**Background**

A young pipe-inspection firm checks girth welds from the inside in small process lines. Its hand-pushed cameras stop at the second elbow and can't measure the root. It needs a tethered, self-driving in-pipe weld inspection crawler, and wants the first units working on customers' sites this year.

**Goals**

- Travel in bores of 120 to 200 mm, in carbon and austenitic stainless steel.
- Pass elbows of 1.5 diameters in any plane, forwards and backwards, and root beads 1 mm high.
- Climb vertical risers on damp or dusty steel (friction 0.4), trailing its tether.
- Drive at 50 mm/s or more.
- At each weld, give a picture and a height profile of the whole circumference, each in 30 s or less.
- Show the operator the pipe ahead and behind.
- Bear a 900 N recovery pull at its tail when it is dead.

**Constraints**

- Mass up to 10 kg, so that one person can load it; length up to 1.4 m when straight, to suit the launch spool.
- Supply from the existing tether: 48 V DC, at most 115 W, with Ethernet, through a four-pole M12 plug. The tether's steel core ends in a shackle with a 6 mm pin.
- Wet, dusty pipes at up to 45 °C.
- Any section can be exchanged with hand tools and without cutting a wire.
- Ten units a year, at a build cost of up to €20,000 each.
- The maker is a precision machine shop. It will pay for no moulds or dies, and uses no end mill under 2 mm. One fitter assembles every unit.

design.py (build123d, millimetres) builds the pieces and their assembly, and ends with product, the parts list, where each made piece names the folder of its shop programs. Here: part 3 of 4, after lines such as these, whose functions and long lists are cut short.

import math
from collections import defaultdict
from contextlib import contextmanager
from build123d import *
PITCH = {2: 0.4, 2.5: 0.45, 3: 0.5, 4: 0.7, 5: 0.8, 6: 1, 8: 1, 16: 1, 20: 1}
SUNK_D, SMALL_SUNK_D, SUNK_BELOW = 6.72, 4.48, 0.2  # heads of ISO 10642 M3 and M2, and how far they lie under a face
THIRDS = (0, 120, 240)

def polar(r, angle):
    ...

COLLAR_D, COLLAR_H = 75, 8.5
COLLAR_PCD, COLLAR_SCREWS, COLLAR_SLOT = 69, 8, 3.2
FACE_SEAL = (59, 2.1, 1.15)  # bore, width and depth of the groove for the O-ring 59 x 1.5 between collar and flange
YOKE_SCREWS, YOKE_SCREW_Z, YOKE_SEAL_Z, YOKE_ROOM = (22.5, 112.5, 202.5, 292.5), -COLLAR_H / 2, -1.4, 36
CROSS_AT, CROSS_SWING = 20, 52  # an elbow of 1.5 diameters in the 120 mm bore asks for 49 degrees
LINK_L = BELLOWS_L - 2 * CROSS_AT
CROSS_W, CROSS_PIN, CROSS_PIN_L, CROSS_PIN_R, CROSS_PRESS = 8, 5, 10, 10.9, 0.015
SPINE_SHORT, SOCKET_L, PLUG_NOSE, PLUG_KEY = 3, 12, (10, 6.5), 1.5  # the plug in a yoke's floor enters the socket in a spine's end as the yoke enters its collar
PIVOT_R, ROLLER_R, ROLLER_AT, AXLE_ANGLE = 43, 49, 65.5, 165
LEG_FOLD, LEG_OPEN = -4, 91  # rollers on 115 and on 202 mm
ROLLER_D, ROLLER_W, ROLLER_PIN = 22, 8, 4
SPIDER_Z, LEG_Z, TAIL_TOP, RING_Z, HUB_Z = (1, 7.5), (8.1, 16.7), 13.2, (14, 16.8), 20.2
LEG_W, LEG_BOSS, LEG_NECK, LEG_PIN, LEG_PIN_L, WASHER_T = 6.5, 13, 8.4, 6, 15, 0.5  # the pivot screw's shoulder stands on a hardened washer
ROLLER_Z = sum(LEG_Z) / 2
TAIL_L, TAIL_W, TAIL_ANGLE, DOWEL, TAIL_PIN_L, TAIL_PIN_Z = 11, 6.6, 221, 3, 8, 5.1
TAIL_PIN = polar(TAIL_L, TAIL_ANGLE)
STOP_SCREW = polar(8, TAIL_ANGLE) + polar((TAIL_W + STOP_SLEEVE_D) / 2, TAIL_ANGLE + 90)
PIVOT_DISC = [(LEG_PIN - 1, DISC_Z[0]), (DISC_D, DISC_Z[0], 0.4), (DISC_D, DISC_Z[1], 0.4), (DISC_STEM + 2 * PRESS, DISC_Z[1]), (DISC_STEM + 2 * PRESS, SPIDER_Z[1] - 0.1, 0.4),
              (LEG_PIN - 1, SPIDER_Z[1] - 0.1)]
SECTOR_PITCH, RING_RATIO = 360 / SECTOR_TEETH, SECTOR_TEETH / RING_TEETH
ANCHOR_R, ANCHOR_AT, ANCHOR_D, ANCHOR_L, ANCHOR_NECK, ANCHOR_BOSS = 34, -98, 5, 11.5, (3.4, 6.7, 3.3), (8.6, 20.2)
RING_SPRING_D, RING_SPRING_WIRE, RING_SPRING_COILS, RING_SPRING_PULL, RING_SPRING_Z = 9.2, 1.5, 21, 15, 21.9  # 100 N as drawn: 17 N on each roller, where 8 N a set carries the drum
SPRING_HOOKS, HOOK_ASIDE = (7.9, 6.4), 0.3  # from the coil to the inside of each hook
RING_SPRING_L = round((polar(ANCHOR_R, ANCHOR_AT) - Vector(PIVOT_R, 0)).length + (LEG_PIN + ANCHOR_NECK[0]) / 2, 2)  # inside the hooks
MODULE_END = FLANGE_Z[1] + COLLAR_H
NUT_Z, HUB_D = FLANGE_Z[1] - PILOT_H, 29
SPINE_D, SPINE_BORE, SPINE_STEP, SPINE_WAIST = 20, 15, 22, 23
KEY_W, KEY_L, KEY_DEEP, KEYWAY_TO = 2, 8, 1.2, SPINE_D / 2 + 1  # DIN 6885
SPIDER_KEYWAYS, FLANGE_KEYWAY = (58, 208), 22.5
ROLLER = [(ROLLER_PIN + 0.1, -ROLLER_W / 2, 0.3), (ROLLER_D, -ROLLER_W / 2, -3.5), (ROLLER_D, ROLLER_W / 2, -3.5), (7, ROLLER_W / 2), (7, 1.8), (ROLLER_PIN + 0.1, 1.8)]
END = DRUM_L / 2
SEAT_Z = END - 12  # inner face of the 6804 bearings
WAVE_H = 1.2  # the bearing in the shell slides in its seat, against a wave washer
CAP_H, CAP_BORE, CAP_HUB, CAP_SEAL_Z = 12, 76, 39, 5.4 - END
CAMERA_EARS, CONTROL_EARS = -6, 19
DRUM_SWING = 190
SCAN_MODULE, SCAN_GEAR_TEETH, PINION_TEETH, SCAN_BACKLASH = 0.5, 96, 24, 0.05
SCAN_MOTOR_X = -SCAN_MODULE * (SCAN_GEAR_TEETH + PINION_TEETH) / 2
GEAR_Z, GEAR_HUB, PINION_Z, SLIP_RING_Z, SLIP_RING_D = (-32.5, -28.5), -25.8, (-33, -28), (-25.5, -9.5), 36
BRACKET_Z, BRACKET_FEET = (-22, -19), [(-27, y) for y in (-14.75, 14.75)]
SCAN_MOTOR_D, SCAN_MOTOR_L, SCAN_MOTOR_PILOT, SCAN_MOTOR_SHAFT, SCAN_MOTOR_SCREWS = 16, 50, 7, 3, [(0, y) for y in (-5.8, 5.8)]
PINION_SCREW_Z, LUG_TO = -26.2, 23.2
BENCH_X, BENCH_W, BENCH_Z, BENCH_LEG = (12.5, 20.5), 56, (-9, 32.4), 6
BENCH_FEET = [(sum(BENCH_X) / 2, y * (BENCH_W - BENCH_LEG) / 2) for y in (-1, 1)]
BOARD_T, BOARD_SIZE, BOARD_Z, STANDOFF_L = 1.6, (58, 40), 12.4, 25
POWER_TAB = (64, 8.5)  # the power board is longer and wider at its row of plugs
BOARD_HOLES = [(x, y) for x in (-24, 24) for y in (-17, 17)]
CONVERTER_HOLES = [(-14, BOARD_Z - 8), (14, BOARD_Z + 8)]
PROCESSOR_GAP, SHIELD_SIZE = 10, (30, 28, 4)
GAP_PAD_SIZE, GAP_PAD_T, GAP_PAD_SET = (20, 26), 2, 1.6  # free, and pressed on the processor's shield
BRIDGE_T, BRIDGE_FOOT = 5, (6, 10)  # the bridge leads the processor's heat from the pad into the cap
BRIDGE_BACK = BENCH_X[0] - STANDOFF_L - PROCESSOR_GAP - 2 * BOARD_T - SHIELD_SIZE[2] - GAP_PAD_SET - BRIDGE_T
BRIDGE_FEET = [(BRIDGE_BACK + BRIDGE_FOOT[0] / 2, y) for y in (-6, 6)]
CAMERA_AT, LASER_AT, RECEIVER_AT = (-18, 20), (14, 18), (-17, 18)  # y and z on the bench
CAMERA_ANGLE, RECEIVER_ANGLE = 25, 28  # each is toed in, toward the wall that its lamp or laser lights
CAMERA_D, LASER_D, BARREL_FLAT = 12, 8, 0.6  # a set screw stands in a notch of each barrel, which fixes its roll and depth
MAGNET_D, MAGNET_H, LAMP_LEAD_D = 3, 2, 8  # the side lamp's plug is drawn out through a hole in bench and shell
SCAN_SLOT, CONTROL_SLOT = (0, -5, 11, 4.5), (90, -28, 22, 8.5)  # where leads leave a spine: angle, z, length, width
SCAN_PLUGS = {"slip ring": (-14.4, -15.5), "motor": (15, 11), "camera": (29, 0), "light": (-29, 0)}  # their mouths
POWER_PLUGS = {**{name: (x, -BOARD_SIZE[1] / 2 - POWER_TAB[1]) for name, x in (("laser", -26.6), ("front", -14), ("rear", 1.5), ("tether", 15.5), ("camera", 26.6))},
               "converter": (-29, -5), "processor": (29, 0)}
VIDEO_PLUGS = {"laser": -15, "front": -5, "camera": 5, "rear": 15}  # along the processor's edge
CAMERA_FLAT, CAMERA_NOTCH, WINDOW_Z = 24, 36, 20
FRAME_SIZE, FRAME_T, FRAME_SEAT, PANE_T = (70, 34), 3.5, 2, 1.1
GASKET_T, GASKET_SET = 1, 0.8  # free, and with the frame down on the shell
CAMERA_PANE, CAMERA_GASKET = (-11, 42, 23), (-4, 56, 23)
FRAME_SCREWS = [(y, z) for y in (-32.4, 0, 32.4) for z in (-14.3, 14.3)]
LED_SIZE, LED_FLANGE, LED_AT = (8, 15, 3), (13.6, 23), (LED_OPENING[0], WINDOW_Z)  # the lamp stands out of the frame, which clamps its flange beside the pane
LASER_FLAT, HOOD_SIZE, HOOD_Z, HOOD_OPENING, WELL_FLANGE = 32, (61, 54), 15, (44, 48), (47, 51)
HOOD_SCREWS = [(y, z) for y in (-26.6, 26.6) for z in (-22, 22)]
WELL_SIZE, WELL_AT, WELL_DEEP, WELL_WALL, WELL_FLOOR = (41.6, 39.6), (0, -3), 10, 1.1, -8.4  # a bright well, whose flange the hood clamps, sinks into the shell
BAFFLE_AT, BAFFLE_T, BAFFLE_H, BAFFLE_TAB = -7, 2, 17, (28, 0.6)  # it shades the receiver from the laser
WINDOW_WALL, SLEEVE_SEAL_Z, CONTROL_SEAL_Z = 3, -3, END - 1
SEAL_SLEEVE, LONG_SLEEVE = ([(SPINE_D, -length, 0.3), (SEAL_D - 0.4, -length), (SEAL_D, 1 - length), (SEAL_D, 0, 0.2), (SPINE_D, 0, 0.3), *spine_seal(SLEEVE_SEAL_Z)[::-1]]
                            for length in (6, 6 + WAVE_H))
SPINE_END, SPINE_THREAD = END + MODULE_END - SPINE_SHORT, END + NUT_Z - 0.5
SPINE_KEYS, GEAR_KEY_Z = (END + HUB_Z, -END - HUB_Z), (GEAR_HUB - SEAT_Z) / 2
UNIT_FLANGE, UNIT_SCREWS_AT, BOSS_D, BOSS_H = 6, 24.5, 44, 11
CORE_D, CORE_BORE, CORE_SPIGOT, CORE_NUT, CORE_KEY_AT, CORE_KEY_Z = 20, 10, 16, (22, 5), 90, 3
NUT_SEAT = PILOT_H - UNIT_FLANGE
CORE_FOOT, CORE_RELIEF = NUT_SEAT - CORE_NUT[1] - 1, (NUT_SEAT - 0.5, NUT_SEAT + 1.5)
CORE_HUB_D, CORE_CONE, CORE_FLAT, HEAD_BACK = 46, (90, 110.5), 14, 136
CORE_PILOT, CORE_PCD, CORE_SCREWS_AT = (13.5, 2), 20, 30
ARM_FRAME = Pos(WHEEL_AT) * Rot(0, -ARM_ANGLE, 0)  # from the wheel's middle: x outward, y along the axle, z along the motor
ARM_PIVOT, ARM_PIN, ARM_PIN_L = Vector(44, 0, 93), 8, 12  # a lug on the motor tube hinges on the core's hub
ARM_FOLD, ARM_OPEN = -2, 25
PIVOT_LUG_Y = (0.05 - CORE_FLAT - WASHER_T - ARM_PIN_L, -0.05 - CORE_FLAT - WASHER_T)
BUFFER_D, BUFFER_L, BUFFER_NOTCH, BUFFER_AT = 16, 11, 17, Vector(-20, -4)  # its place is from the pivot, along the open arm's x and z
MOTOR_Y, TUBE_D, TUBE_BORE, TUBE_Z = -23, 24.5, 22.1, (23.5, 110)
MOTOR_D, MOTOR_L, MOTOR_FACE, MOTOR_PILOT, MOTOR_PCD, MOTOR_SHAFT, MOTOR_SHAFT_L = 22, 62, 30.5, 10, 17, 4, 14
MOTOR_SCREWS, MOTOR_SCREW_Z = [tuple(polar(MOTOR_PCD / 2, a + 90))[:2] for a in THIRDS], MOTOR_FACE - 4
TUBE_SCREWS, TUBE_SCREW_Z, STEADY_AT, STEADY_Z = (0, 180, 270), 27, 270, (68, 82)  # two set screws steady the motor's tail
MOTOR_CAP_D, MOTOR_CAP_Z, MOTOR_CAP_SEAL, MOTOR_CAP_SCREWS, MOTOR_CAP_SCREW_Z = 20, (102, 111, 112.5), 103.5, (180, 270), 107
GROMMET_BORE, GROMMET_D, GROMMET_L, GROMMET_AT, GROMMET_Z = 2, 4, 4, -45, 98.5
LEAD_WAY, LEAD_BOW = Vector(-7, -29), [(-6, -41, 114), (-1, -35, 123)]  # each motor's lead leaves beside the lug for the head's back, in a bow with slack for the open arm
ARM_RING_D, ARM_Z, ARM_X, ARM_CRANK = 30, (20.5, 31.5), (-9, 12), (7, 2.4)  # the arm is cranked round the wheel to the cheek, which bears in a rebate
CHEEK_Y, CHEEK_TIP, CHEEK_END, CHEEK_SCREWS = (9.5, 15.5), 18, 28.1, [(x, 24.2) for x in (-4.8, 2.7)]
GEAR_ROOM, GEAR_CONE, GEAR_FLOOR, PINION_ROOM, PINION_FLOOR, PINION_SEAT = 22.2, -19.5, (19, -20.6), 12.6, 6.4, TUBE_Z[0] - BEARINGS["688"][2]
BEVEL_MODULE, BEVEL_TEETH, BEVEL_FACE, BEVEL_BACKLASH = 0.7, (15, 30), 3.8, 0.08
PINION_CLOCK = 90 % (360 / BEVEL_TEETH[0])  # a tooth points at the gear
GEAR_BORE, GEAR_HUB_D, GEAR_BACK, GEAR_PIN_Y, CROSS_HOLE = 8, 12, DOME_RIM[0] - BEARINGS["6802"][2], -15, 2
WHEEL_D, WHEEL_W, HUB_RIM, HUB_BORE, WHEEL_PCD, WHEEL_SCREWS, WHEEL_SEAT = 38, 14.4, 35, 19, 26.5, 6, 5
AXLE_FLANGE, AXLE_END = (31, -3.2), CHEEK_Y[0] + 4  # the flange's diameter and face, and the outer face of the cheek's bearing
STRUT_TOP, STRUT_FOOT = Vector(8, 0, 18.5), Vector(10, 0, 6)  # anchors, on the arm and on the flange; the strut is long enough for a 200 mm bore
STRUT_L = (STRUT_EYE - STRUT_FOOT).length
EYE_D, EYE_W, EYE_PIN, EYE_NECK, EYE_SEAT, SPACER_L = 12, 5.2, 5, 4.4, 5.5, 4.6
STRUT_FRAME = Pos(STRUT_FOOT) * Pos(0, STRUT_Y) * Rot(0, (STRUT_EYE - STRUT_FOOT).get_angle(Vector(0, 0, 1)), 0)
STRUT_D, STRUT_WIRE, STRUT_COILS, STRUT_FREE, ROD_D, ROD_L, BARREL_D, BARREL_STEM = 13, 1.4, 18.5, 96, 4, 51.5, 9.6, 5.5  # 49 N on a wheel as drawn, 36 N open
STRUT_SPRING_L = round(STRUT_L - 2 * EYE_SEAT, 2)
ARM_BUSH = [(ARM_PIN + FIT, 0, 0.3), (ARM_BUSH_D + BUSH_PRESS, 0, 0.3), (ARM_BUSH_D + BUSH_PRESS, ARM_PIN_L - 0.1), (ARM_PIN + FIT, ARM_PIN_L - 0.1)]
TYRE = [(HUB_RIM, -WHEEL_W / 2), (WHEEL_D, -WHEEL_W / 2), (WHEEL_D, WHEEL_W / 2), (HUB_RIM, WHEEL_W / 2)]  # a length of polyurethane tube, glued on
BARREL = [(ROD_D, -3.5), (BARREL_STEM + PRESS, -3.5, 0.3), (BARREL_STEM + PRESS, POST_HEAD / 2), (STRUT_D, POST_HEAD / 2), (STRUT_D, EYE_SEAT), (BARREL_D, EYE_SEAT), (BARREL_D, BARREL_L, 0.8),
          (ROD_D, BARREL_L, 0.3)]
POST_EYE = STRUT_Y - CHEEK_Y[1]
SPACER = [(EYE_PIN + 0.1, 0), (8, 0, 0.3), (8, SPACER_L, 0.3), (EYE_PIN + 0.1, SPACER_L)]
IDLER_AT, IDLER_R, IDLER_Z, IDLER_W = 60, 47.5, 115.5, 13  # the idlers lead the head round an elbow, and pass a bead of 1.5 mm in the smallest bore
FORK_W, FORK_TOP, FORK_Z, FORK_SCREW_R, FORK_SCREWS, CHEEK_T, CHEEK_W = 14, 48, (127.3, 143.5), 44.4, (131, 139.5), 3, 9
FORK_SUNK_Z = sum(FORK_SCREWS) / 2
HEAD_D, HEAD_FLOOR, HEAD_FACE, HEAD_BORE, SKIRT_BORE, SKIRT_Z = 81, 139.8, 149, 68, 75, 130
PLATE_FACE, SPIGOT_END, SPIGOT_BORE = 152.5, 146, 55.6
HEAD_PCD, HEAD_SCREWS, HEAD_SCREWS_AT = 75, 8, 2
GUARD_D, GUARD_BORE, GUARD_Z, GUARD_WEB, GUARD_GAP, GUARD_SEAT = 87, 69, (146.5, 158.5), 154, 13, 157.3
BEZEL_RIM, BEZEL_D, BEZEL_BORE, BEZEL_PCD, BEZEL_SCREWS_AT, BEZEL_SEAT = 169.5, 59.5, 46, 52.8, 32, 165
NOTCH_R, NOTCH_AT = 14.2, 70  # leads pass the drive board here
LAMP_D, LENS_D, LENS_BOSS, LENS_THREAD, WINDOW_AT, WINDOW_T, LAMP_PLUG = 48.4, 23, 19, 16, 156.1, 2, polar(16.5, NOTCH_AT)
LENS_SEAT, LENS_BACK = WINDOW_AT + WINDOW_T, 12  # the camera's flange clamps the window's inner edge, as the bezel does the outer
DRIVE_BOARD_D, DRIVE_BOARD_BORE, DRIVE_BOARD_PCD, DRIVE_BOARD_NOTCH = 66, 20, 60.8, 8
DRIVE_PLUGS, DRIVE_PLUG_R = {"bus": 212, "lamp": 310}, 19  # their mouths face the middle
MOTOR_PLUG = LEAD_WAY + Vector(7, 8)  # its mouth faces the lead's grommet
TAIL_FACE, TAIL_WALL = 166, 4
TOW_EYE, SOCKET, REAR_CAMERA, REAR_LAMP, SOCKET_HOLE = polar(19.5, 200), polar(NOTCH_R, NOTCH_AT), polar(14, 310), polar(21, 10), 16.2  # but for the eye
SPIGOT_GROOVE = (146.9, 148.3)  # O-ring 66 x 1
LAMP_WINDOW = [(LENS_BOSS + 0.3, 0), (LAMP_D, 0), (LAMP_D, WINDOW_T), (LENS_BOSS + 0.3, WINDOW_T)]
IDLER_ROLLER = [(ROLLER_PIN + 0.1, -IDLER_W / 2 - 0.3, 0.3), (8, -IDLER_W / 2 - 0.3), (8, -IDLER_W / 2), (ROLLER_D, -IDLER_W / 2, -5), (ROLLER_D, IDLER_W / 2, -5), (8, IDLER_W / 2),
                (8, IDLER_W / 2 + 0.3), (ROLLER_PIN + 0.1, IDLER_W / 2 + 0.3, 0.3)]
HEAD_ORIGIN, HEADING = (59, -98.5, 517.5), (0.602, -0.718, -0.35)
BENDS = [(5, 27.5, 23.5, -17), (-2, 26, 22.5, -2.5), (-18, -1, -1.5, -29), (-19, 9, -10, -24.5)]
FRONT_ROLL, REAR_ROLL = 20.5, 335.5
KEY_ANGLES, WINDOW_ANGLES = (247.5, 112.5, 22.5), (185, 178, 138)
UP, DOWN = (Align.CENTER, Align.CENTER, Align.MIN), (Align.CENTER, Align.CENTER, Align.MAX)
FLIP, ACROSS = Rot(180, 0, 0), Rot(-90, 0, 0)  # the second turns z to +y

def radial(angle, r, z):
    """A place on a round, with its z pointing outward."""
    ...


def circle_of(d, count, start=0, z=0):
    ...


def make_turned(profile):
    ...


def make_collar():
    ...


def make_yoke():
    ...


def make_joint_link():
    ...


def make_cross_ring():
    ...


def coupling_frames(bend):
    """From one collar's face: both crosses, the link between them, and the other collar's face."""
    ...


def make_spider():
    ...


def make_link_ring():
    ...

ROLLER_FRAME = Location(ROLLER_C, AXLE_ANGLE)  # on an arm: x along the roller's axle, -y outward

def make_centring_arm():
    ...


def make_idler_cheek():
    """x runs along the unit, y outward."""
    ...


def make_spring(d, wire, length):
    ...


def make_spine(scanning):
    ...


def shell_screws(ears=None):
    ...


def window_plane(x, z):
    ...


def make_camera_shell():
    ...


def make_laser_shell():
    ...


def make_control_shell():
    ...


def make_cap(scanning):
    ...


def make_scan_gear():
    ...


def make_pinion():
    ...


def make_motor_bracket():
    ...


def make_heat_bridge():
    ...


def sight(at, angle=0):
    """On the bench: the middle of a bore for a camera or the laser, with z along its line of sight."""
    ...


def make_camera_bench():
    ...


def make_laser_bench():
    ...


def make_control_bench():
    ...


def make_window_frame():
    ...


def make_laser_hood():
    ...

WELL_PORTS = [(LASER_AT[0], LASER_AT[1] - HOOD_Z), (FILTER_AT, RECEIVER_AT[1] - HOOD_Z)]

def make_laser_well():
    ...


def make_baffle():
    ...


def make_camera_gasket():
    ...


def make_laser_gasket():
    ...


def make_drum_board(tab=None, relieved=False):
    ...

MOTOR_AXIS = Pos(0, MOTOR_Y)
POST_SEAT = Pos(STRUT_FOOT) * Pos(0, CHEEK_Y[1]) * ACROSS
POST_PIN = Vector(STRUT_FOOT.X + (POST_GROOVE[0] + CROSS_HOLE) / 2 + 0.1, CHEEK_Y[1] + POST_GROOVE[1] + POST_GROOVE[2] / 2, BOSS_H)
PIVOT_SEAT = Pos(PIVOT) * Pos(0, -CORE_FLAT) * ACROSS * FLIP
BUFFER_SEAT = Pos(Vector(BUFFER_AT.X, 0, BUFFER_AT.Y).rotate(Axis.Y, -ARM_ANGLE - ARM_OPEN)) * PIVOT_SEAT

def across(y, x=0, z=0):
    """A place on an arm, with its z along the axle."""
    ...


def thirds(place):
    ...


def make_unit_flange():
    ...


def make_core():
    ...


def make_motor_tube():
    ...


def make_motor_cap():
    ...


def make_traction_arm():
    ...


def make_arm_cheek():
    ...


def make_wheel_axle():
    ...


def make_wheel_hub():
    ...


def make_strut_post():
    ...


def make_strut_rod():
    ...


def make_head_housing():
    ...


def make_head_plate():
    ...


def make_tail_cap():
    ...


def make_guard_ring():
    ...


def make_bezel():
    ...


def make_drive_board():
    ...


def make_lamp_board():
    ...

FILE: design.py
def make_processor():
    with BuildPart() as processor:
        add(make_drum_board())
        with Locations((0, 0, BOARD_T)):
            Box(*SHIELD_SIZE, align=UP)  # shield over processor and switch
        with Locations(*[(-y, 2.3 - BOARD_SIZE[1] / 2, BOARD_T) for y in VIDEO_PLUGS.values()]):
            Box(8.2, 4.6, 3.4, align=UP)
    return processor.part


def make_gap_pad():
    with BuildPart() as pad:
        Box(*GAP_PAD_SIZE, GAP_PAD_T, align=UP)
    return pad.part


def make_socket():
    """M12 panel socket, fitted from the front."""
    return make_turned([(0, -15), (16, -15, 0.6), (16, 0), (20, 0), (20, 4, 0.4), (12, 4), (12, -5), (8.4, -5), (8.4, 3.5), (0, 3.5)])


# ---------------------------------------------------------------- putting it together

PLACES, BODIES, STEPS, BUILT = defaultdict(list), defaultdict(list), [[]], []
JOINS, JOINTS, STOPS, LOOPS, COUPLES, SPRINGS, SLINGS, BUMPERS, DRIVES, CABLES = ([] for _ in range(10))
OUT, BACK, SIDE = (0, 0, 1), (0, 0, -1), (1, 0, 0)
MODULES = ("laser", "camera", "control")


def point(frame, *at):
    return [round(v, 4) for v in (frame * Pos(*at or (0, 0, 0))).position]


def heading(frame, way=OUT):
    return [round(v, 6) for v in (frame * Pos(way)).position - frame.position]


def copy(name, body, place):
    PLACES[name].append(place)
    BODIES[body].append(label := f"{name}-{len(PLACES[name])}")
    return label


def step(copies, frame, travel, way=OUT, **more):
    STEPS[-1].append({"put": copies, "from": heading(frame, way), "travel": travel, **more} if STEPS[-1] else {"put": copies})


def fit(name, body, place, travel=0, way=OUT, **more):
    """One copy, which comes in along its own axis."""
    step([label := copy(name, body, place)], place, travel, way, **more)
    return label


def fit_all(name, body, places, travel, way=OUT):
    """Copies that come in from the same side share a step."""
    if any(Vector(heading(place, way)).get_angle(Vector(heading(places[0], way))) > 0.1 for place in places):
        return [fit(name, body, place, travel, way) for place in places]
    step(labels := [copy(name, body, place) for place in places], places[0], travel, way)
    return labels


def wrap(name, body, place, how):
    """A ring, band or belt that is stretched or closed in its place."""
    STEPS[-1].append({"put": [label := copy(name, body, place)], "in_place": how})
    return label


@contextmanager
def group(name, frame, travel, way=OUT):
    """What is built aside and then comes in as one."""
    STEPS.append([])
    yield
    BUILT.append({"group": name, "steps": STEPS.pop()})
    step([f"@{name}"], frame, travel, way)


def join(how, a, *others):
    JOINS.extend([a, b, how] for b in others)


def joint(name, on, frame, way=OUT, moves=None, kind="hinge", **more):
    JOINTS.append({"name": name, "type": kind, "on": on, "moves": moves or name, "at": point(frame), "axis": heading(frame, way), **more})
    return name


def unit_of_two(names, bodies, place, travel, way=OUT):
    """A bought bearing, motor or slip ring: its fixed and its turning part."""
    step(labels := [copy(name, body, place) for name, body in zip(names, bodies)], place, travel, way)
    return labels


def bearing(size, inner, outer, place, travel, way=OUT):
    return unit_of_two([f"Bearing {size} inner ring", f"Bearing {size} outer ring"], [inner, outer], place, travel, way)


def aimed(start, end, z):
    """From one point of a plane toward another; y stays square to the plane."""
    along = (Vector(end) - Vector(start)).normalized()
    return Plane(Vector(start) + Vector(0, 0, z), x_dir=Vector(0, 0, 1).cross(along), z_dir=along).location

def fit_linkage(tag, body, frame, arms):
    """The link ring, its springs and the pivot screws through their hooks."""
    ring = joint(f"{tag} ring", body, frame)
    with group(ring, frame, 40):
        plate = fit("Link ring", ring, frame)
        join("press", plate, fit("Ring bush", ring, frame, 8))
        join("press", plate, *fit_all("Spring anchor", ring, [frame * place for place in circle_of(2 * ANCHOR_R, 3, ANCHOR_AT, RING_Z[0])], 12))
    for a, (arm, lever) in zip(THIRDS, arms.items()):
        third = frame * Rot(0, 0, a)
        COUPLES.append({"follows": arm, "drive": ring, "ratio": 1 / RING_RATIO, "between": [lever, plate]} if a else {"follows": ring, "drive": arm, "ratio": RING_RATIO, "between": [plate, lever]})
        coil = third * aimed((PIVOT_R, 0), polar(ANCHOR_R, ANCHOR_AT), RING_SPRING_Z) * Pos(0, 0, -LEG_PIN / 2)
        STEPS[-1].append({"put": [spring := copy("Ring spring", body, coil)], "path": [heading(coil, (0, 0, 0.9)), heading(coil, (0, 20, 0))]})
        SPRINGS.append({"copy": spring, "from": [body, point(coil)], "to": [ring, point(coil, 0, 0, RING_SPRING_L)]})
    fit_all("Pivot screw", body, [frame * place for place in circle_of(2 * PIVOT_R, 3, 0, SPIDER_Z[1] + WASHER_T)], 25)


def fit_centring_set(tag, body, frame):
    spider, arms = copy("Spider", body, frame), {}
    STEPS[-1].append({"put": [spider]})
    join("press", spider, *fit_all("Pivot disc", body, [frame * place for place in circle_of(2 * PIVOT_R, 3)], 10, BACK))
    stops = [frame * place for place in thirds(Pos(PIVOT_R, 0, SPIDER_Z[1]) * Pos(STOP_SCREW))]
    stop_screws, sleeves = fit_all("Screw M3x6", body, stops, 12), fit_all("Stop sleeve", body, stops, 6)
    fit_all("Pivot washer", body, [frame * place for place in circle_of(2 * PIVOT_R, 3, 0, SPIDER_Z[1])], 5)
    for k, a in enumerate(THIRDS):
        pivot = frame * Rot(0, 0, a) * Pos(PIVOT_R, 0)
        axle = pivot * ROLLER_FRAME * radial(0, 0, ROLLER_Z)
        arm = joint(f"{tag} arm {k + 1}", body, pivot, BACK, **({} if k else {"range": [LEG_FOLD, LEG_OPEN], "holds_by": "load"}))
        with group(arm, pivot, 30):
            arms[arm] = lever = fit("Centring arm", arm, pivot)
            join("press", lever, pin := fit("Tail pin", arm, pivot * Pos(TAIL_PIN) * Pos(0, 0, TAIL_PIN_Z), 10, BACK))
            fit("Roller", joint(f"{tag} roller {k + 1}", arm, axle), axle, 12)
            fit("Roller screw", arm, axle * Pos(0, 0, -ROLLER_W / 2 - 0.1), 16)
        join("press", stop_screws[k], sleeves[k])
        BUMPERS.append([sleeves[k], lever])
        if not k:
            STOPS.extend({"joint": arm, "at": end, "between": [pin, spider]} for end in (LEG_FOLD, LEG_OPEN))
    fit_linkage(tag, body, frame, arms)


def fit_idler(name, body, fork):
    """Two cheeks on a lug of the head housing, and the roller between them."""
    outside = FORK_W / 2 + CHEEK_T
    for y, way in ((FORK_W / 2, OUT), (-outside, BACK)):
        fit("Idler cheek", body, fork * across(y) * Rot(0, 0, -90), 10, way)
    for y, side in ((outside, Pos()), (-outside, FLIP)):
        fit_all("Screw M2.5x8", body, [fork * across(y, FORK_SCREW_R, z) * side for z in FORK_SCREWS], 12)
    fit("Sunk screw M2x6", body, fork * radial(0, FORK_TOP - SUNK_BELOW, FORK_SUNK_Z), 10)
    axle = fork * across(0, IDLER_R, IDLER_Z)
    fit("Idler roller", joint(name, body, axle), axle, 25, SIDE)
    fit("Idler screw", body, axle * Pos(0, 0, -outside), 28)
    fit("Lock nut M3", body, axle * Pos(0, 0, -outside) * FLIP, 8)


def fit_collar(body, face):
    with group(f"collar {len(PLACES['Collar']) + 1}", face, 20):
        fit("Collar", body, face)
        fit("O-ring 59x1.5", body, face * Pos(0, 0, FACE_SEAL[2] / 2 - COLLAR_H), 5, BACK)
    fit_all("Screw M2.5x12", body, [face * place for place in circle_of(COLLAR_PCD, COLLAR_SCREWS)], 16)


def fit_wheel(wheel, arm, hub):
    """The axle with its bearing, bevel gear, hub and tyre; returns the gear."""
    axle = fit("Wheel axle", wheel, hub)
    join("press", axle, bearing("6802", wheel, arm, hub * Pos(0, 0, GEAR_BACK), 15, BACK)[0])
    gear = fit("Bevel gear", wheel, hub * Pos(0, 0, MOTOR_Y), 20, BACK)
    join("press", axle, fit("Spring pin 2x12", wheel, hub * radial(0, -GEAR_HUB_D / 2, GEAR_PIN_Y), 15))
    with group(f"{wheel} hub", hub, 25):
        join("glue", fit("Wheel hub", wheel, hub), fit("Tyre", wheel, hub, 20))
    fit_all("Screw M2x12", wheel, [hub * place for place in circle_of(WHEEL_PCD, WHEEL_SCREWS, z=WHEEL_SEAT)], 16)
    return gear


def fit_motor(arm, rotor, frame):
    """The gear motor in its tube; returns the tube and the motor's two parts."""
    axis = frame * MOTOR_AXIS
    tube = fit("Motor tube", arm, frame)
    join("press", tube, fit("Arm bush", arm, frame * across(PIVOT_LUG_Y[0], ARM_PIVOT.X, ARM_PIVOT.Z), 15))
    motor = unit_of_two(["Drive motor", "Drive motor shaft"], [arm, rotor], axis * Pos(0, 0, MOTOR_FACE) * Rot(0, 180, 0), 100, BACK)
    fit_all("Screw M2x8", arm, [axis * Pos(x, y, MOTOR_SCREW_Z) * FLIP for x, y in MOTOR_SCREWS], 20)
    fit_all("Set screw M2x2", arm, [axis * radial(STEADY_AT, MOTOR_D / 2 + 2, z) for z in STEADY_Z], 5)
    join("glue", tube, fit("Grommet", arm, axis * radial(GROMMET_AT, TUBE_D / 2 - GROMMET_L / 2, GROMMET_Z), 6))
    with group(f"{arm} cap", axis, 12):
        fit("Motor cap", arm, axis)
        wrap("O-ring 20x1", arm, axis * Pos(0, 0, MOTOR_CAP_SEAL), "opened")
    fit_all("Button screw", arm, [axis * radial(a, TUBE_D / 2, MOTOR_CAP_SCREW_Z) for a in MOTOR_CAP_SCREWS], 10)
    return tube, motor


def fit_traction_arm(tag, body, third, k):
    """One wheel's drive, hinged on the core; returns the motor tube."""
    frame, arm, wheel, rotor = third * ARM_FRAME, *(f"{tag} {name} {k}" for name in ("arm", "wheel", "pinion"))
    hub, axis, seat = frame * ACROSS, frame * MOTOR_AXIS, third * PIVOT_SEAT
    joint(arm, body, seat, range=[ARM_FOLD, ARM_OPEN], holds_by="load")
    joint(wheel, arm, hub)
    joint(rotor, arm, axis)
    fit("Arm washer", body, seat, 3)
    with group(arm, third, 80, polar(1, -33)):
        fit("Traction arm", arm, frame)
        with group(wheel, hub, 45):
            gear = fit_wheel(wheel, arm, hub)
        with group(f"{arm} cheek", hub, 12):
            join("press", fit("Arm cheek", arm, frame), bearing("F686", wheel, arm, frame * across(AXLE_END) * FLIP, 8)[1])
        fit_all("Screw M3x10", arm, [frame * across(CHEEK_Y[1] - 3, x, z) for x, z in CHEEK_SCREWS], 15)
        fit("Washer M3", wheel, hub * Pos(0, 0, AXLE_END), 8)
        fit("Screw M3x6", wheel, hub * Pos(0, 0, AXLE_END + WASHER_T), 12)
        with group(rotor, axis, 30):
            join("press", pinion := fit("Bevel pinion", rotor, axis * Rot(0, 0, PINION_CLOCK)), bearing("688", rotor, arm, axis * Pos(0, 0, PINION_SEAT), 8)[0])
        with group(f"{arm} motor", axis, 20):
            tube, motor = fit_motor(arm, rotor, frame)
        fit_all("Sunk screw M3x8", arm, [axis * radial(a, ARM_RING_D / 2 - SUNK_BELOW, TUBE_SCREW_Z) for a in TUBE_SCREWS], 10)
    fit("Arm screw", body, seat * Pos(0, 0, WASHER_T), 22)
    COUPLES.append({"follows": rotor, "drive": wheel, "ratio": -BEVEL_TEETH[1] / BEVEL_TEETH[0], "between": [pinion, gear]})
    DRIVES.append({"joint": wheel, "by": motor, "rated": 0.6, "peak": 0.8, "speed": 180})  # the peak is the current limit's
    return tube


def fit_buffer(arm, body, seat, tube):
    fit("Arm washer", body, seat, 18)
    with group(f"{arm} buffer", seat, 22):
        screw = fit("Arm screw", body, seat * Pos(0, 0, WASHER_T))
        join("press", screw, buffer := fit("Arm buffer", body, seat * Pos(0, 0, WASHER_T + (ARM_PIN_L - BUFFER_L) / 2), 22, BACK))
    STOPS.append({"joint": arm, "at": ARM_OPEN, "between": [tube, buffer]})


def fit_strut_foot(tag, body, third, k):
    """The post with its barrel, which swing in the flange; returns the pin that keeps them there."""
    barrel, foot = joint(f"{tag} strut {k}", body, third * POST_SEAT), third * STRUT_FRAME
    with group(barrel, third * POST_SEAT, 12):
        join("press", fit("Strut post", barrel, foot * across(-POST_EYE) * Rot(0, 0, 90)), fit("Strut barrel", barrel, foot, 12))
    return fit("Spring pin 2x12", body, third * Pos(POST_PIN) * FLIP, 14, BACK)


def fit_strut(tag, body, third, k):
    arm, barrel = f"{tag} arm {k}", f"{tag} strut {k}"
    foot, anchor = third * STRUT_FRAME, third * ARM_FRAME * across(CHEEK_Y[1], STRUT_TOP.X, STRUT_TOP.Z)
    top = foot * Pos(0, 0, STRUT_L) * Rot(0, 180, 0)
    spring = fit("Strut spring", body, foot * Pos(0, 0, EYE_SEAT), 40)
    plunger = fit("Strut rod", rod := joint(f"{tag} strut rod {k}", barrel, foot, kind="slide"), top, 50, BACK)
    fit("Anchor collar", arm, anchor, 12, SIDE)
    fit("Anchor screw", arm, anchor, 18)
    STOPS.append({"joint": arm, "at": ARM_FOLD, "between": [plunger, BODIES[barrel][-1]]})
    LOOPS.append({"between": [rod, arm], "at": point(top), "axis": heading(anchor)})
    SPRINGS.append({"copy": spring, "from": [barrel, point(foot, 0, 0, EYE_SEAT)], "to": [rod, point(top, 0, 0, EYE_SEAT)]})


def fit_head(body, unit, front):
    at = lambda z, spot=(0, 0): unit * Pos(*spot) * Pos(0, 0, z)
    ring = lambda d, count, start, z: [unit * place for place in circle_of(d, count, start, z)]
    with group(f"{body} head", unit, 30):
        plate = fit("Head plate" if front else "Tail cap", body, unit)
        wrap("O-ring 66x1", body, at(sum(SPIGOT_GROOVE) / 2), "opened")
        if front:
            join("glue", plate, fit("Lamp board", body, at(PLATE_FACE), 25))  # thermal adhesive, which also closes the plug's hole
            for seal in ("O-ring 19x2.5", "O-ring 43x2.5"):
                fit(seal, body, at((PLATE_FACE + BOARD_T + WINDOW_AT) / 2), 20)
            fit("Lamp window", body, at(WINDOW_AT), 20)
            fit("Bezel", body, unit, 25)
            fit_all("Screw M2x16", body, ring(BEZEL_PCD, 6, BEZEL_SCREWS_AT, BEZEL_SEAT), 25)
        else:
            fit("Rear lamp", body, at(TAIL_FACE, REAR_LAMP), 20)
            fit("Bonded seal", body, at(TAIL_FACE, TOW_EYE), 10)
            for name, nut, spot, z in (("Tow eye", "Lock nut M6", TOW_EYE, TAIL_FACE + 1), ("Socket", "Socket nut", SOCKET, TAIL_FACE)):
                fit(name, body, at(z, spot) * Rot(0, 0, 90), 25)
                fit(nut, body, at(TAIL_FACE - TAIL_WALL, spot) * FLIP, 25)
        with group(f"{body} camera", unit, 30):
            lens = at(LENS_SEAT) if front else at(TAIL_FACE, REAR_CAMERA)
            join("glue", fit("Head camera", body, lens), fit("Lens", body, lens, 5))
        fit("Drive board", body, at(SPIGOT_END) * FLIP, 15)
        fit_all("Screw M2x5", body, [place * FLIP for place in ring(DRIVE_BOARD_PCD, 3, 0, SPIGOT_END - BOARD_T)], 10)
    fit("Guard ring", body, unit, 45)
    fit_all("Screw M3x10", body, ring(HEAD_PCD, HEAD_SCREWS, HEAD_SCREWS_AT, GUARD_WEB), 20)
    fit_all("Screw M2x8", body, ring(HEAD_PCD, HEAD_SCREWS, HEAD_SCREWS_AT + 180 / HEAD_SCREWS, GUARD_SEAT), 20)


def fit_traction_unit(tag, unit, face):
    body, places = f"{tag} unit", list(enumerate((unit * Rot(0, 0, a) for a in THIRDS), 1))
    fit("Core", body, unit)
    fit("Key", body, unit * radial(CORE_KEY_AT, CORE_SPIGOT / 2 - KEY_DEEP, CORE_KEY_Z), 6)
    with group(f"{tag} flange", unit, 60, BACK):
        flange = fit("Unit flange", body, unit)
        join("press", flange, *[fit_strut_foot(tag, body, third, k) for k, third in places])
    fit("Core nut", body, unit * Pos(0, 0, NUT_SEAT) * FLIP, 10)
    tubes = [fit_traction_arm(tag, body, third, k) for k, third in places]
    for (k, third), tube in zip(places, tubes):
        fit_buffer(f"{tag} arm {k}", body, third * BUFFER_SEAT, tube)
    with group(f"{tag} housing", unit, 20):
        housing = fit("Head housing", body, unit)
        join("glue", housing, *fit_all("Grommet", body, [unit * place for place in thirds(Pos(LEAD_WAY) * Pos(0, 0, HEAD_FLOOR - GROMMET_L))], 15))
    fit_all("Screw M3x10", body, [unit * place for place in circle_of(CORE_PCD, 3, CORE_SCREWS_AT, HEAD_FLOOR)], 20)
    for k, third in places:
        fit_idler(f"{tag} idler {k}", body, third * Rot(0, 0, IDLER_AT))
        fit_strut(tag, body, third, k)
    fit_head(body, unit, tag == "front")
    fit_collar(body, face)


def fit_bench(tag, body, drum):
    behind = lambda x: drum * radial(180, x, BOARD_Z) * Rot(0, 0, 90)
    corners = lambda x: [behind(x) * Pos(hole) for hole in BOARD_HOLES]
    fit(f"{tag.title()} bench", body, drum)
    if tag == "control":
        fit("Converter", body, drum * radial(0, BENCH_X[1], BOARD_Z) * Rot(0, 0, 90), 15)
        fit_all("Screw M2.5x12", body, [drum * radial(180, -BENCH_X[0], z) * Pos(0, -y) for y, z in CONVERTER_HOLES], 16)
    optics = {"laser": [("Laser", LASER_AT, 0, LASER_D), ("Receiver", RECEIVER_AT, RECEIVER_ANGLE, CAMERA_D)], "camera": [("Side camera", CAMERA_AT, CAMERA_ANGLE, CAMERA_D)]}
    for name, at, angle, d in optics.get(tag, ()):
        fit(name, body, drum * sight(at, angle), 40)
        fit("Set screw M3x6", body, drum * Pos(sum(BENCH_X) / 2, at[0], at[1] + d / 2 - BARREL_FLAT + 6), 16)
    fit_all("Standoff 25", body, corners(-BENCH_X[0]), 12)
    x = STANDOFF_L - BENCH_X[0]
    fit("Power board" if tag == "control" else "Scan board", body, behind(x), 10)
    if tag == "control":
        fit_all("Standoff 10", body, corners(x + BOARD_T), 12)
        fit("Processor", body, behind(x := x + BOARD_T + PROCESSOR_GAP), 10)
    fit_all("Screw M2.5x6", body, corners(x + BOARD_T), 10)


def fit_window(tag, body, drum):
    camera = tag == "camera"
    floor = drum * (window_plane(CAMERA_FLAT, WINDOW_Z) if camera else window_plane(LASER_FLAT, HOOD_Z))
    fit(f"{tag.title()} gasket", body, floor, 30)
    if camera:
        fit("Camera pane", body, floor * Pos(CAMERA_PANE[0], 0, GASKET_SET), 30)
        fit("Side lamp", body, floor * Pos(LED_AT[0], 0, GASKET_SET), 30)
    else:
        with group("laser well", floor, 30):
            well, bottom = fit("Laser well", body, floor), floor * Pos(0, 0, WELL_FLOOR)
            join("glue", well, *[fit(name, body, bottom * Pos(port), 15) for name, port in zip(("Line optic", "Laser pane"), WELL_PORTS)])
            join("glue", well, fit("Baffle", body, bottom * Pos(BAFFLE_AT - BAFFLE_T / 2, WELL_AT[1]) * Plane.YZ.location, 15, (0, 1, 0)))
    fit("Window frame" if camera else "Laser hood", body, floor, 30)
    fit_all("Screw M2x5", body, [floor * Pos(y, z, FRAME_SEAT) for y, z in (FRAME_SCREWS if camera else HOOD_SCREWS)], 30)


def fit_module(tag, middle, key_angle, window_angle):
    """A spine with its drum, centring sets and collars."""
    fixed, scanning = f"{tag} module", tag != "control"
    turned = Pos() if tag == "camera" else FLIP
    spine, drum = (middle * Rot(0, 0, angle) * turned for angle in (key_angle, window_angle))
    body = joint(f"{tag} drum", fixed, middle, range=[-DRUM_SWING, DRUM_SWING]) if scanning else fixed
    key = lambda z: fit("Key", fixed, spine * radial(0, SPINE_D / 2 - KEY_DEEP, z), 40)
    core = fit("Scan spine" if scanning else "Control spine", fixed, spine)
    if scanning:
        join("glue", core, fit("Magnet", fixed, spine * radial(0, SPINE_WAIST / 2 - MAGNET_H - 0.1, BOARD_Z), 6))
        join("glue", core, unit_of_two(["Slip ring sleeve", "Slip ring housing"], [fixed, body], drum, 80, BACK)[0])
        key(GEAR_KEY_Z)
        gear = fit("Scan gear", fixed, spine, 65, BACK)
    with group(f"{tag} cap", drum, 55, BACK):
        cap = fit("Drum cap" if scanning else "Control cap", body, drum)
        wrap("O-ring 82x1.5", body, drum * Pos(0, 0, CAP_SEAL_Z), "opened")
        if scanning:
            join("press", cap, bearing("6804", fixed, body, drum * FLIP * Pos(0, 0, SEAT_Z), 12, BACK)[1], fit("Lip seal", body, drum * Pos(0, 0, -END), 8, BACK))
        else:
            wrap("O-ring 20x1", body, drum * Pos(0, 0, -CONTROL_SEAL_Z), "opened")
    if scanning:
        shaft = drum * Pos(SCAN_MOTOR_X, 0, BRACKET_Z[1]) * FLIP
        rotor, mesh = joint(f"{tag} pinion", body, shaft, BACK), (key_angle - window_angle) * (1 if tag == "camera" else -1)
        clocked = drum * Pos(SCAN_MOTOR_X, 0) * Rot(0, 0, (180 - mesh) * SCAN_GEAR_TEETH / PINION_TEETH % (360 / PINION_TEETH) + 180 / PINION_TEETH)
        with group(f"{tag} drive", drum, 130):
            fit("Motor bracket", body, drum)
            motor = [copy("Scan motor", body, shaft), copy("Scan motor shaft", rotor, clocked * Pos(0, 0, BRACKET_Z[1]) * FLIP)]
            step(motor, drum, 20)
            fit_all("Screw M2x6", body, [shaft * Pos(x, y, BRACKET_Z[1] - BRACKET_Z[0]) for x, y in SCAN_MOTOR_SCREWS], 30)
            pinion = fit("Pinion", rotor, clocked, 25, BACK)
            fit("Set screw M2x3", rotor, clocked * radial(0, SCAN_MOTOR_SHAFT / 2 + 2.5, PINION_SCREW_Z), 10)
        COUPLES.append({"follows": rotor, "drive": body, "ratio": SCAN_GEAR_TEETH / PINION_TEETH * (1 if tag == "camera" else -1), "between": [pinion, gear], "planet": True})
        DRIVES.append({"joint": body, "by": motor, "rated": 0.5, "peak": 1, "speed": 14.4})
    with group(f"{tag} bench", drum, 130):
        fit_bench(tag, body, drum)
    fit_all("Sunk screw M3x8", body, [drum * Pos(x, y, SUNK_BELOW - END) * FLIP for x, y in BENCH_FEET + BRACKET_FEET * scanning], 12)
    if scanning:
        bearing("6804", fixed, body, drum * Pos(0, 0, SEAT_Z - WAVE_H), 60)
        fit("Wave washer", body, drum * Pos(0, 0, SEAT_Z + 7 - WAVE_H), 50)
    else:
        with group("heat bridge", drum, 130):
            join("glue", fit("Heat bridge", body, drum), fit("Gap pad", body, drum * window_plane(BRIDGE_BACK + BRIDGE_T, BOARD_Z), 10))
        fit_all("Sunk screw M3x8", body, [drum * Pos(x, y, SUNK_BELOW - END) * FLIP for x, y in BRIDGE_FEET], 12)
    with group(f"{tag} shell", drum, 130):
        shell = fit(f"{tag.title()} shell", body, drum)
        if scanning:
            join("press", shell, fit("Lip seal", body, drum * Pos(0, 0, END) * FLIP, 8, BACK))
        else:
            wrap("O-ring 20x1", body, drum * Pos(0, 0, CONTROL_SEAL_Z), "opened")
    fit_all("Sunk screw M3x8", body, [drum * place * Pos(0, 0, -SUNK_BELOW) for place in shell_screws({"camera": CAMERA_EARS, "control": CONTROL_EARS}.get(tag))], 12)
    if scanning:
        fit_window(tag, body, drum)
    for end, side, keyway_at in (("front", Pos(), SPIDER_KEYWAYS[0]), ("rear", FLIP, SPIDER_KEYWAYS[not scanning])):
        keyed = middle * Rot(0, 0, key_angle) * side * Pos(0, 0, END)
        if scanning:
            with group(f"{tag} {end} sleeve", keyed, 45):
                fit("Long seal sleeve" if (end == "front") == (tag == "camera") else "Seal sleeve", fixed, keyed * Pos(0, 0, SPIDER_Z[0]))
                wrap("O-ring 20x1", fixed, keyed * Pos(0, 0, SPIDER_Z[0] + SLEEVE_SEAL_Z), "opened")
        fit("Key", fixed, keyed * radial(0, SPINE_D / 2 - KEY_DEEP, HUB_Z), 10)
        with group(f"{tag} {end} set", keyed, 40):
            fit_centring_set(f"{tag} {end}", fixed, keyed * Rot(0, 0, -keyway_at))
        fit("End flange", fixed, keyed * Rot(0, 0, -FLANGE_KEYWAY), 20)
        fit("Locknut", fixed, keyed * Pos(0, 0, NUT_Z), 12)
        fit_collar(fixed, face := middle * side * Pos(0, 0, END + MODULE_END))
        join("glue", core, fit("Harness socket", fixed, face, 25))


def fit_yoke(body, face, plugged):
    yoke = fit("Yoke", body, face)
    wrap("O-ring 48x1", body, face * Pos(0, 0, YOKE_SEAL_Z), "opened")
    if plugged:
        join("glue", yoke, fit("Harness plug", body, face, 15, BACK))
    return yoke


def fit_coupling(k, near, body, next_body):
    """The double universal joint in its bellows, on the collar whose face is near; returns the other collar's face."""
    tag, (first, link, second, far) = f"coupling {k + 1}", (near * frame for frame in coupling_frames(BENDS[k]))
    bodies = [body, f"{tag} front cross", f"{tag} link", f"{tag} rear cross", next_body]
    pins = lambda piece, on, frame, angles: join("press", piece, *fit_all("Cross pin", on, [frame * radial(a, CROSS_PIN_R, 0) for a in angles], 14))
    ahead, behind = Vector(heading(near)), Vector(heading(far, BACK))
    axis, bend = ahead.cross(behind).normalized(), ahead.get_angle(behind)
    centre = near.position + axis.cross(ahead) * (far.position - near.position).length / 2 / math.sin(math.radians(bend / 2))
    with group(tag, near, 20):
        yokes = [fit_yoke(body, near, k > 0)]
        fit("Cross ring", bodies[1], first, 30)
        pins(yokes[0], body, first, (0, 180))
        middle = fit("Joint link", bodies[2], link * Rot(0, 0, 90), 30)
        pins(middle, bodies[2], first, (90, 270))
        fit("Cross ring", bodies[3], second, 30)
        pins(middle, bodies[2], second, (90, 270))
        with group(f"{tag} yoke", far, 30, BACK):
            yokes.append(fit_yoke(next_body, far, k < 3))
        pins(yokes[1], next_body, second, (0, 180))
        bellows, cuffs = copy(f"Bellows {k + 1}", bodies[2], near), [copy("Bellows cuff", body, near), copy("Bellows cuff", next_body, far)]
        step([bellows, *cuffs], far, 20, BACK, turn={"at": list(centre), "axis": list(axis), "angle": bend})
        for on, face, cuff, yoke in zip((body, next_body), (near, far), cuffs, yokes):
            join("press", yoke, cuff, bellows)
            join("clamp", cuff, wrap("Cuff band", on, face * Rot(0, 0, YOKE_SCREWS[0]), "tied"))
    yoke_screws(body, near)
    SLINGS.append([bellows, body, next_body])
    hinges = [("front pitch", first, SIDE), ("front yaw", first, (0, -1, 0)), ("rear yaw", second, (0, -1, 0)), ("rear pitch", second, SIDE)]
    outward = -1 if k < 2 else 1  # from the camera module, in the middle
    for n, ((name, frame, way), angle) in enumerate(zip(hinges, BENDS[k])):
        (on, moves), ends = bodies[n:n + 2][::outward], [-CROSS_SWING - angle, CROSS_SWING - angle]
        hinge = joint(f"{tag} {name}", on, frame, Vector(way) * outward, moves, range=ends, holds_by="load")
        STOPS.extend({"joint": hinge, "at": end, "between": [yokes[n // 2], middle]} for end in ends)
    return far


def yoke_screws(body, face):
    fit_all("Sunk screw M3x16", body, [face * radial(a, COLLAR_D / 2 - SUNK_BELOW, YOKE_SCREW_Z) for a in YOKE_SCREWS], 20)


def build_train():
    """From the head to the tail; returns the frames of the five links."""
    forward = Vector(HEADING).normalized()
    head = Plane(HEAD_ORIGIN, x_dir=Vector(0, 0, 1) - forward * forward.Z, z_dir=forward).location
    to_face = Pos(0, 0, -UNIT_FLANGE - COLLAR_H) * FLIP
    links, near, body = [head * Rot(0, 0, FRONT_ROLL)], head * to_face, "front unit"
    fit_traction_unit("front", links[0], near)
    for k, tag in enumerate((*MODULES, "rear")):
        next_body = "rear unit" if tag == "rear" else f"{tag} module"
        far = fit_coupling(k, near, body, next_body)
        with group(next_body, far, 20, BACK):
            if tag == "rear":
                links.append(far * to_face * Rot(0, 0, REAR_ROLL))
                fit_traction_unit(tag, links[-1], far)
            else:
                links.append(far * Pos(0, 0, -END - MODULE_END))
                fit_module(tag, links[-1], KEY_ANGLES[k], WINDOW_ANGLES[k])
        yoke_screws(next_body, far)
        near, body = links[-1] * Pos(0, 0, -END - MODULE_END) * FLIP, next_body
    return links


# ---------------------------------------------------------------- harness

BUS_D, LEAD_D, WIRE_D = 2.8, 1.4, 0.9


def run(body, frame, *stations):
    """Stations of a cable in one link: x, y, z and, where it matters, the way it points."""
    return [(body, Vector(point(frame, x, y, z)), Vector(heading(frame, way[0])) if way else None) for x, y, z, *way in stations]


def backward(stations):
    return [(body, at, way and -way) for body, at, way in stations[::-1]]


def through_plug(body, frame, x, y, z):
    """A cable ends on each side of a harness plug; None stands for the plug."""
    ends = sorted((z + math.copysign(SPINE_SHORT, z), z - math.copysign(SOCKET_L, z)), reverse=True)
    before, after = run(body, frame, *[(x, y, end, BACK) for end in ends])
    return [before, (None, None, None), after]


def cable(d, stations, finish="black rubber"):
    if None in (bodies := [body for body, _, _ in stations]):
        for part in (stations[:bodies.index(None)], stations[bodies.index(None) + 1:]):
            cable(d, part, finish)
        return
    ways = [way or (stations[k + 1][1] - at).normalized() + (at - stations[k - 1][1]).normalized() for k, (_, at, way) in enumerate(stations)]
    CABLES.append({"d": d, "finish": finish, "through": [[body, list(at), list(way.normalized())] for (body, at, _), way in zip(stations, ways)]})


def pair(stations, apart):
    """A lamp's or the laser's two wires, side by side."""
    for side, finish in ((1, "red rubber"), (-1, "black rubber")):
        cable(WIRE_D, [(body, at + Vector(apart) * side * WIRE_D / 2, way) for body, at, way in stations], finish)


def on_ring(r, angle, z, *way, aside=0):
    return (*tuple(polar(r, angle) + polar(aside, angle + 90))[:2], z, *way)


def down_core(body, unit, angle, r):
    """Through the core's bore, and on through the yoke."""
    return run(body, unit, *[on_ring(r, angle, z, BACK) for z in (HEAD_BACK - 2, CORE_FOOT - 4)])


def down_train(links, couplings, x, y=0):
    """Rearward through these couplings and the spines between them, x and y off their axis."""
    stations = []
    for k in couplings:
        near = links[k] * (Pos(0, 0, -END - MODULE_END) if k else Rot(0, 0, -FRONT_ROLL) * Pos(0, 0, -UNIT_FLANGE - COLLAR_H)) * FLIP
        first, link, second, _ = (near * frame for frame in coupling_frames(BENDS[k]))
        if k:
            module = f"{MODULES[k - 1]} module"
            stations += run(module, links[k], (x, y, 0, BACK)) + through_plug(module, links[k], x, y, -SPINE_END)
        for part, frame, z in (("front cross", first, 0), ("link", link, LINK_L / 2), ("rear cross", second, 0)):
            stations += run(f"coupling {k + 1} {part}", frame, (x, -y, z))
        if k < 3:
            stations += through_plug(f"{MODULES[k]} module", links[k + 1], x, y, SPINE_END)
    return stations


def plug(mouths, name, *way):
    """A plug of a drum's board, in the drum's frame."""
    return (BENCH_X[0] - STANDOFF_L - BOARD_T - 1.3, -mouths[name][0], BOARD_Z + mouths[name][1], *way)


def wire_unit(tag, unit):
    """Motors and lamp; returns the starts of the unit's supply cable and its camera's."""
    body, front, z = f"{tag} unit", tag == "front", SPIGOT_END - BOARD_T - 1.5
    lamp, bus, (x, y, _) = DRIVE_PLUGS["lamp"], DRIVE_PLUGS["bus"], LEAD_WAY
    for k, a in enumerate(THIRDS, 1):
        third = unit * Rot(0, 0, a)
        tube = run(f"{tag} arm {k}", third * ARM_FRAME * MOTOR_AXIS * Rot(0, 0, GROMMET_AT), (0, 0, MOTOR_FACE + MOTOR_L, OUT), (6, 0, GROMMET_Z, SIDE), ((TUBE_D + GROMMET_L) / 2, 0, GROMMET_Z, SIDE))
        cable(GROMMET_BORE, tube + run(body, third, *LEAD_BOW, (x, y, HEAD_BACK - 0.5, OUT), (x, y, HEAD_FLOOR - 0.5, OUT), (MOTOR_PLUG.X, MOTOR_PLUG.Y, z, SIDE)))
    start = [(*tuple(LAMP_PLUG)[:2], PLATE_FACE - 3, BACK)] if front else [(*tuple(REAR_LAMP)[:2], TAIL_FACE - 9, BACK), on_ring(12, 5, 150)]
    pair(run(body, unit, *start, on_ring(7, NOTCH_AT - 20 if front else 0, SPIGOT_END), *[on_ring(r, lamp, z, polar(1, lamp)) for r in (11, DRIVE_PLUG_R)]),
         heading(unit, polar(1, lamp + 90)))
    lens = [(0, 0, LENS_SEAT - LENS_BACK, BACK)] if front else [(*tuple(REAR_CAMERA)[:2], TAIL_FACE - LENS_BACK, BACK), on_ring(6, lamp - 20, 147)]
    supply = run(body, unit, *[on_ring(r, bus, z, polar(-1, bus)) for r in (DRIVE_PLUG_R, 11)])
    return supply + down_core(body, unit, bus, 2.4), run(body, unit, *lens) + down_core(body, unit, lamp, 2.4)

def wire_drum(tag, middle, key_angle, window_angle):
    """Returns the start of the two leads that leave the slip ring for the control module."""
    body, turned = f"{tag} drum", Pos() if tag == "camera" else FLIP
    spine, drum = (middle * Rot(0, 0, angle) * turned for angle in (key_angle, window_angle))
    x, y, z = plug(SCAN_PLUGS, "slip ring")
    cable(LEAD_D, run(body, drum, on_ring(SLIP_RING_D / 2, 140, SLIP_RING_Z[1] - 5, polar(1, 140)), (-23, y + 4, -14), (-27.5, y + 2.5, -8.6, OUT), (x - 3, y, z, SIDE)))
    x, y, z = plug(SCAN_PLUGS, "motor")
    cable(LEAD_D, run(body, drum, (x - 2, y, z, (-1, 0, 0)), (-26, y, 33, OUT), (-28, y / 2, 40), (SCAN_MOTOR_X, 0, BRACKET_Z[1] + SCAN_MOTOR_L, BACK)))
    ends = {"camera": (sight(CAMERA_AT, CAMERA_ANGLE) * Pos(0, 0, -14), window_plane(CAMERA_FLAT + GASKET_SET - 3, WINDOW_Z) * Pos(LED_AT[0], 0)),
            "laser": (sight(RECEIVER_AT, RECEIVER_ANGLE) * Pos(0, 0, -12), sight(LASER_AT) * Pos(0, 0, -9))}
    for name, side, end in zip(("camera", "light"), (-1, 1), ends[tag]):
        x, y, z = plug(SCAN_PLUGS, name)
        lead = run(body, drum, (x, y, z, (0, side, 0)), (x + 4.6, y + 4.6 * side, z, SIDE))
        if name + tag == "lightcamera":  # its slack lets the lamp lift out of the shell to be unplugged
            lead += run(body, drum, (-2, y + 2, z - 8), (2, y - 8, z - 10), (2, LED_AT[0], z - 2, OUT), (9, *LED_AT, SIDE))
        elif name == "light":
            lead += run(body, drum, (-3, LASER_AT[0] + 7, z + 3))
        lead += run(body, drum * end, (0, 0, 0, OUT))
        cable(LEAD_D, lead) if name == "camera" else pair(lead, heading(drum))
    ring = SLIP_RING_Z[1]
    inward = [(6, ring + 4.8, (-1, 0, 0)), (1.2, ring, BACK)] if tag == "camera" else [(6, ring + 7), (1.2, ring + 20, OUT)]
    return [run(f"{tag} module", spine, *[(x, y, z, *way) for x, z, *way in [(12, ring, OUT), *inward]]) for y in (-0.8, 0.8)]


def wire_train(links):
    body, drum, slot = "control module", links[3] * Rot(0, 0, WINDOW_ANGLES[2]) * FLIP, WINDOW_ANGLES[2] - KEY_ANGLES[2] + CONTROL_SLOT[0]
    inlet = lambda name: plug(POWER_PLUGS, name, OUT)
    processor = lambda name: (-27.4, VIDEO_PLUGS[name], BOARD_Z - BOARD_SIZE[1] / 2, OUT)
    from_front = lambda r, aside, z, *stations: run(body, drum, on_ring(r, slot, -46, OUT, aside=aside), on_ring(10, slot, z, polar(1, slot) + Vector(0, 0, 0.3), aside=aside), *stations)
    from_rear = lambda aside, z, *stations: run(body, drum, on_ring(-1, slot, z + 9, BACK, aside=aside), on_ring(8.5, slot, z, polar(1, slot), aside=aside), *stations)
    bus, video = wire_unit("front", links[0])
    cable(BUS_D, bus + down_train(links, range(3), -2) + from_front(0, -2.4, -35, (-20.5, 1, -33), (-19, 11.5, -26.5), inlet("front")))
    cable(LEAD_D, video + down_train(links, range(3), 2) + from_front(4, 0.4, -36.8, (-25, -9, -30), processor("front")), "blue rubber")
    for k, (tag, side) in enumerate(zip(MODULES, (-1, 1)), 1):
        bus, video = wire_drum(tag, links[k], KEY_ANGLES[k - 1], WINDOW_ANGLES[k - 1])
        to_power = [(-18, -3, -38), (-17, 20, -32)] if side < 0 else [(-15, -21, -30)]
        cable(LEAD_D, bus + down_train(links, range(k, 3), -1, 3 * side)[1:] + from_front(2.5 - 1.5 * side, 1.2 + 1.8 * side, -35 + 2 * side, *to_power, inlet(tag)))
        cable(LEAD_D, video + down_train(links, range(k, 3), 2, 2 * side)[1:] + from_front(3, 1.4 - 0.8 * side, -35, (-25.5, -9 + 4.5 * side, -28), processor(tag)), "blue rubber")
    bus, video = wire_unit("rear", links[4])
    tether = run("rear unit", links[4], (*tuple(SOCKET)[:2], TAIL_FACE - 15, BACK)) + down_core("rear unit", links[4], NOTCH_AT, 2.4)
    cable(BUS_D, tether + backward(down_train(links, [3], -3)) + from_rear(2.4, -31, inlet("tether")), "yellow rubber")
    cable(BUS_D, bus + backward(down_train(links, [3], 0)) + from_rear(-2.4, -31, (-16.8, -3.4, -24.5), inlet("rear")))
    cable(LEAD_D, video + backward(down_train(links, [3], 3)) + from_rear(0.6, -24, (-24, -7, -22), processor("rear")), "blue rubber")
    x, y, z = plug(POWER_PLUGS, "converter")
    cable(3.6, run(body, drum, (x, y, z, (0, 1, 0)), (x + 7.5, y + 7.5, z, SIDE), (13, 34, z), (23, 28, z), (26.5, 18.5, z, (0, -1, 0))), "red rubber")
    x, y, z = plug(POWER_PLUGS, "processor")
    cable(LEAD_D, run(body, drum, (x, y + 1, z, (0, -1, 0)), (x - 5, y - 4, z), (x - 10, y + 1, z, (0, 1, 0))))


def placed(name, piece):
    return [place * piece for place in PLACES[name]]


def made(material, finish, *names):
    return {name: {"folder": name.lower().replace(" ", "_"), "material": material, "finish": finish} for name in names}


def bought(name, material, finish, grams, *threads, **more):
    return {"bought": name, "material": material, "finish": finish, "grams": grams, **({"threads": list(threads)} if threads else {}), **more}


def tension_spring(d, wire, coils, initial):
    free, rate = wire * (coils + 1) + sum(SPRING_HOOKS), 81500 * wire ** 4 / (8 * (d - wire) ** 3 * coils)
    return bought(f"extension spring {wire:g} x {d:g} x {free:.1f}, {coils} coils, {rate:.1f} N/mm, initial tension {initial} N, nickel-plated spring wire DH", "spring steel", "nickel",
                  round(0.0194 * wire ** 2 * (d - wire) * (coils + 3), 1))


def thread(male, d, z0, z1, at=(0, 0), pitch=None):
    return {"male": male, "d": d, "pitch": pitch or PITCH[d], "from": [*at, z0], "to": [*at, z1]}


if __name__ == "__main__":
    wire_train(LINKS := build_train())
    assembly = Compound(children=[
        *placed("Unit flange", make_unit_flange()),  # Unit flange
        *placed("Core", make_core()),  # Core
        *placed("Motor tube", make_motor_tube()),  # Motor tube
        *placed("Motor cap", make_motor_cap()),  # Motor cap
        *placed("Arm bush", make_turned(ARM_BUSH)),  # Arm bush
        *placed("Wheel axle", make_wheel_axle()),  # Wheel axle
        *placed("Wheel hub", make_wheel_hub()),  # Wheel hub
        *placed("Tyre", make_turned(TYRE)),  # Tyre
        *placed("Traction arm", make_traction_arm()),  # Traction arm
        *placed("Arm cheek", make_arm_cheek()),  # Arm cheek
        *placed("Strut post", make_strut_post()),  # Strut post
        *placed("Strut barrel", make_turned(BARREL)),  # Strut barrel
        *placed("Strut rod", make_strut_rod()),  # Strut rod
        *placed("Strut spring", make_spring(STRUT_D, STRUT_WIRE, STRUT_SPRING_L)),  # Strut spring
        *placed("Anchor collar", make_turned(SPACER)),  # Anchor collar
        *placed("Head housing", make_head_housing()),  # Head housing
        *placed("Idler cheek", make_idler_cheek()),  # Idler cheek
        *placed("Idler roller", make_turned(IDLER_ROLLER)),  # Idler roller
        *placed("Head plate", make_head_plate()),  # Head plate
        *placed("Tail cap", make_tail_cap()),  # Tail cap
        *placed("Guard ring", make_guard_ring()),  # Guard ring
        *placed("Bezel", make_bezel()),  # Bezel
        *placed("Lamp window", make_turned(LAMP_WINDOW)),  # Lamp window
        *placed("Lamp board", make_lamp_board()),  # Lamp board
        *placed("Drive board", make_drive_board()),  # Drive board
        *placed("Collar", make_collar()),  # Collar
        *placed("Yoke", make_yoke()),  # Yoke
        *placed("Cross ring", make_cross_ring()),  # Cross ring
        *placed("Joint link", make_joint_link()),  # Joint link
        *placed("Scan spine", make_spine(True)),  # Scan spine
        *placed("Control spine", make_spine(False)),  # Control spine
        *placed("Laser shell", make_laser_shell()),  # Laser shell
        *placed("Camera shell", make_camera_shell()),  # Camera shell
        *placed("Control shell", make_control_shell()),  # Control shell
        *placed("Drum cap", make_cap(True)),  # Drum cap
        *placed("Control cap", make_cap(False)),  # Control cap
        *placed("Seal sleeve", make_turned(SEAL_SLEEVE)),  # Seal sleeve
        *placed("Long seal sleeve", make_turned(LONG_SLEEVE)),  # Long seal sleeve
        *placed("Scan gear", make_scan_gear()),  # Scan gear
        *placed("Pinion", make_pinion()),  # Pinion
        *placed("Motor bracket", make_motor_bracket()),  # Motor bracket
        *placed("Laser bench", make_laser_bench()),  # Laser bench
        *placed("Camera bench", make_camera_bench()),  # Camera bench
        *placed("Control bench", make_control_bench()),  # Control bench
        *placed("Heat bridge", make_heat_bridge()),  # Heat bridge
        *placed("Laser hood", make_laser_hood()),  # Laser hood
        *placed("Laser well", make_laser_well()),  # Laser well
        *placed("Baffle", make_baffle()),  # Baffle
        *placed("Window frame", make_window_frame()),  # Window frame
        *placed("Laser gasket", make_laser_gasket()),  # Laser gasket
        *placed("Camera gasket", make_camera_gasket()),  # Camera gasket
        *placed("Scan board", make_drum_board(relieved=True)),  # Scan board
        *placed("Power board", make_drum_board(POWER_TAB)),  # Power board
        *placed("Spider", make_spider()),  # Spider
        *placed("Pivot disc", make_turned(PIVOT_DISC)),  # Pivot disc
        *placed("Centring arm", make_centring_arm()),  # Centring arm
        *placed("Roller", make_turned(ROLLER)),  # Roller
        *placed("Link ring", make_link_ring()),  # Link ring
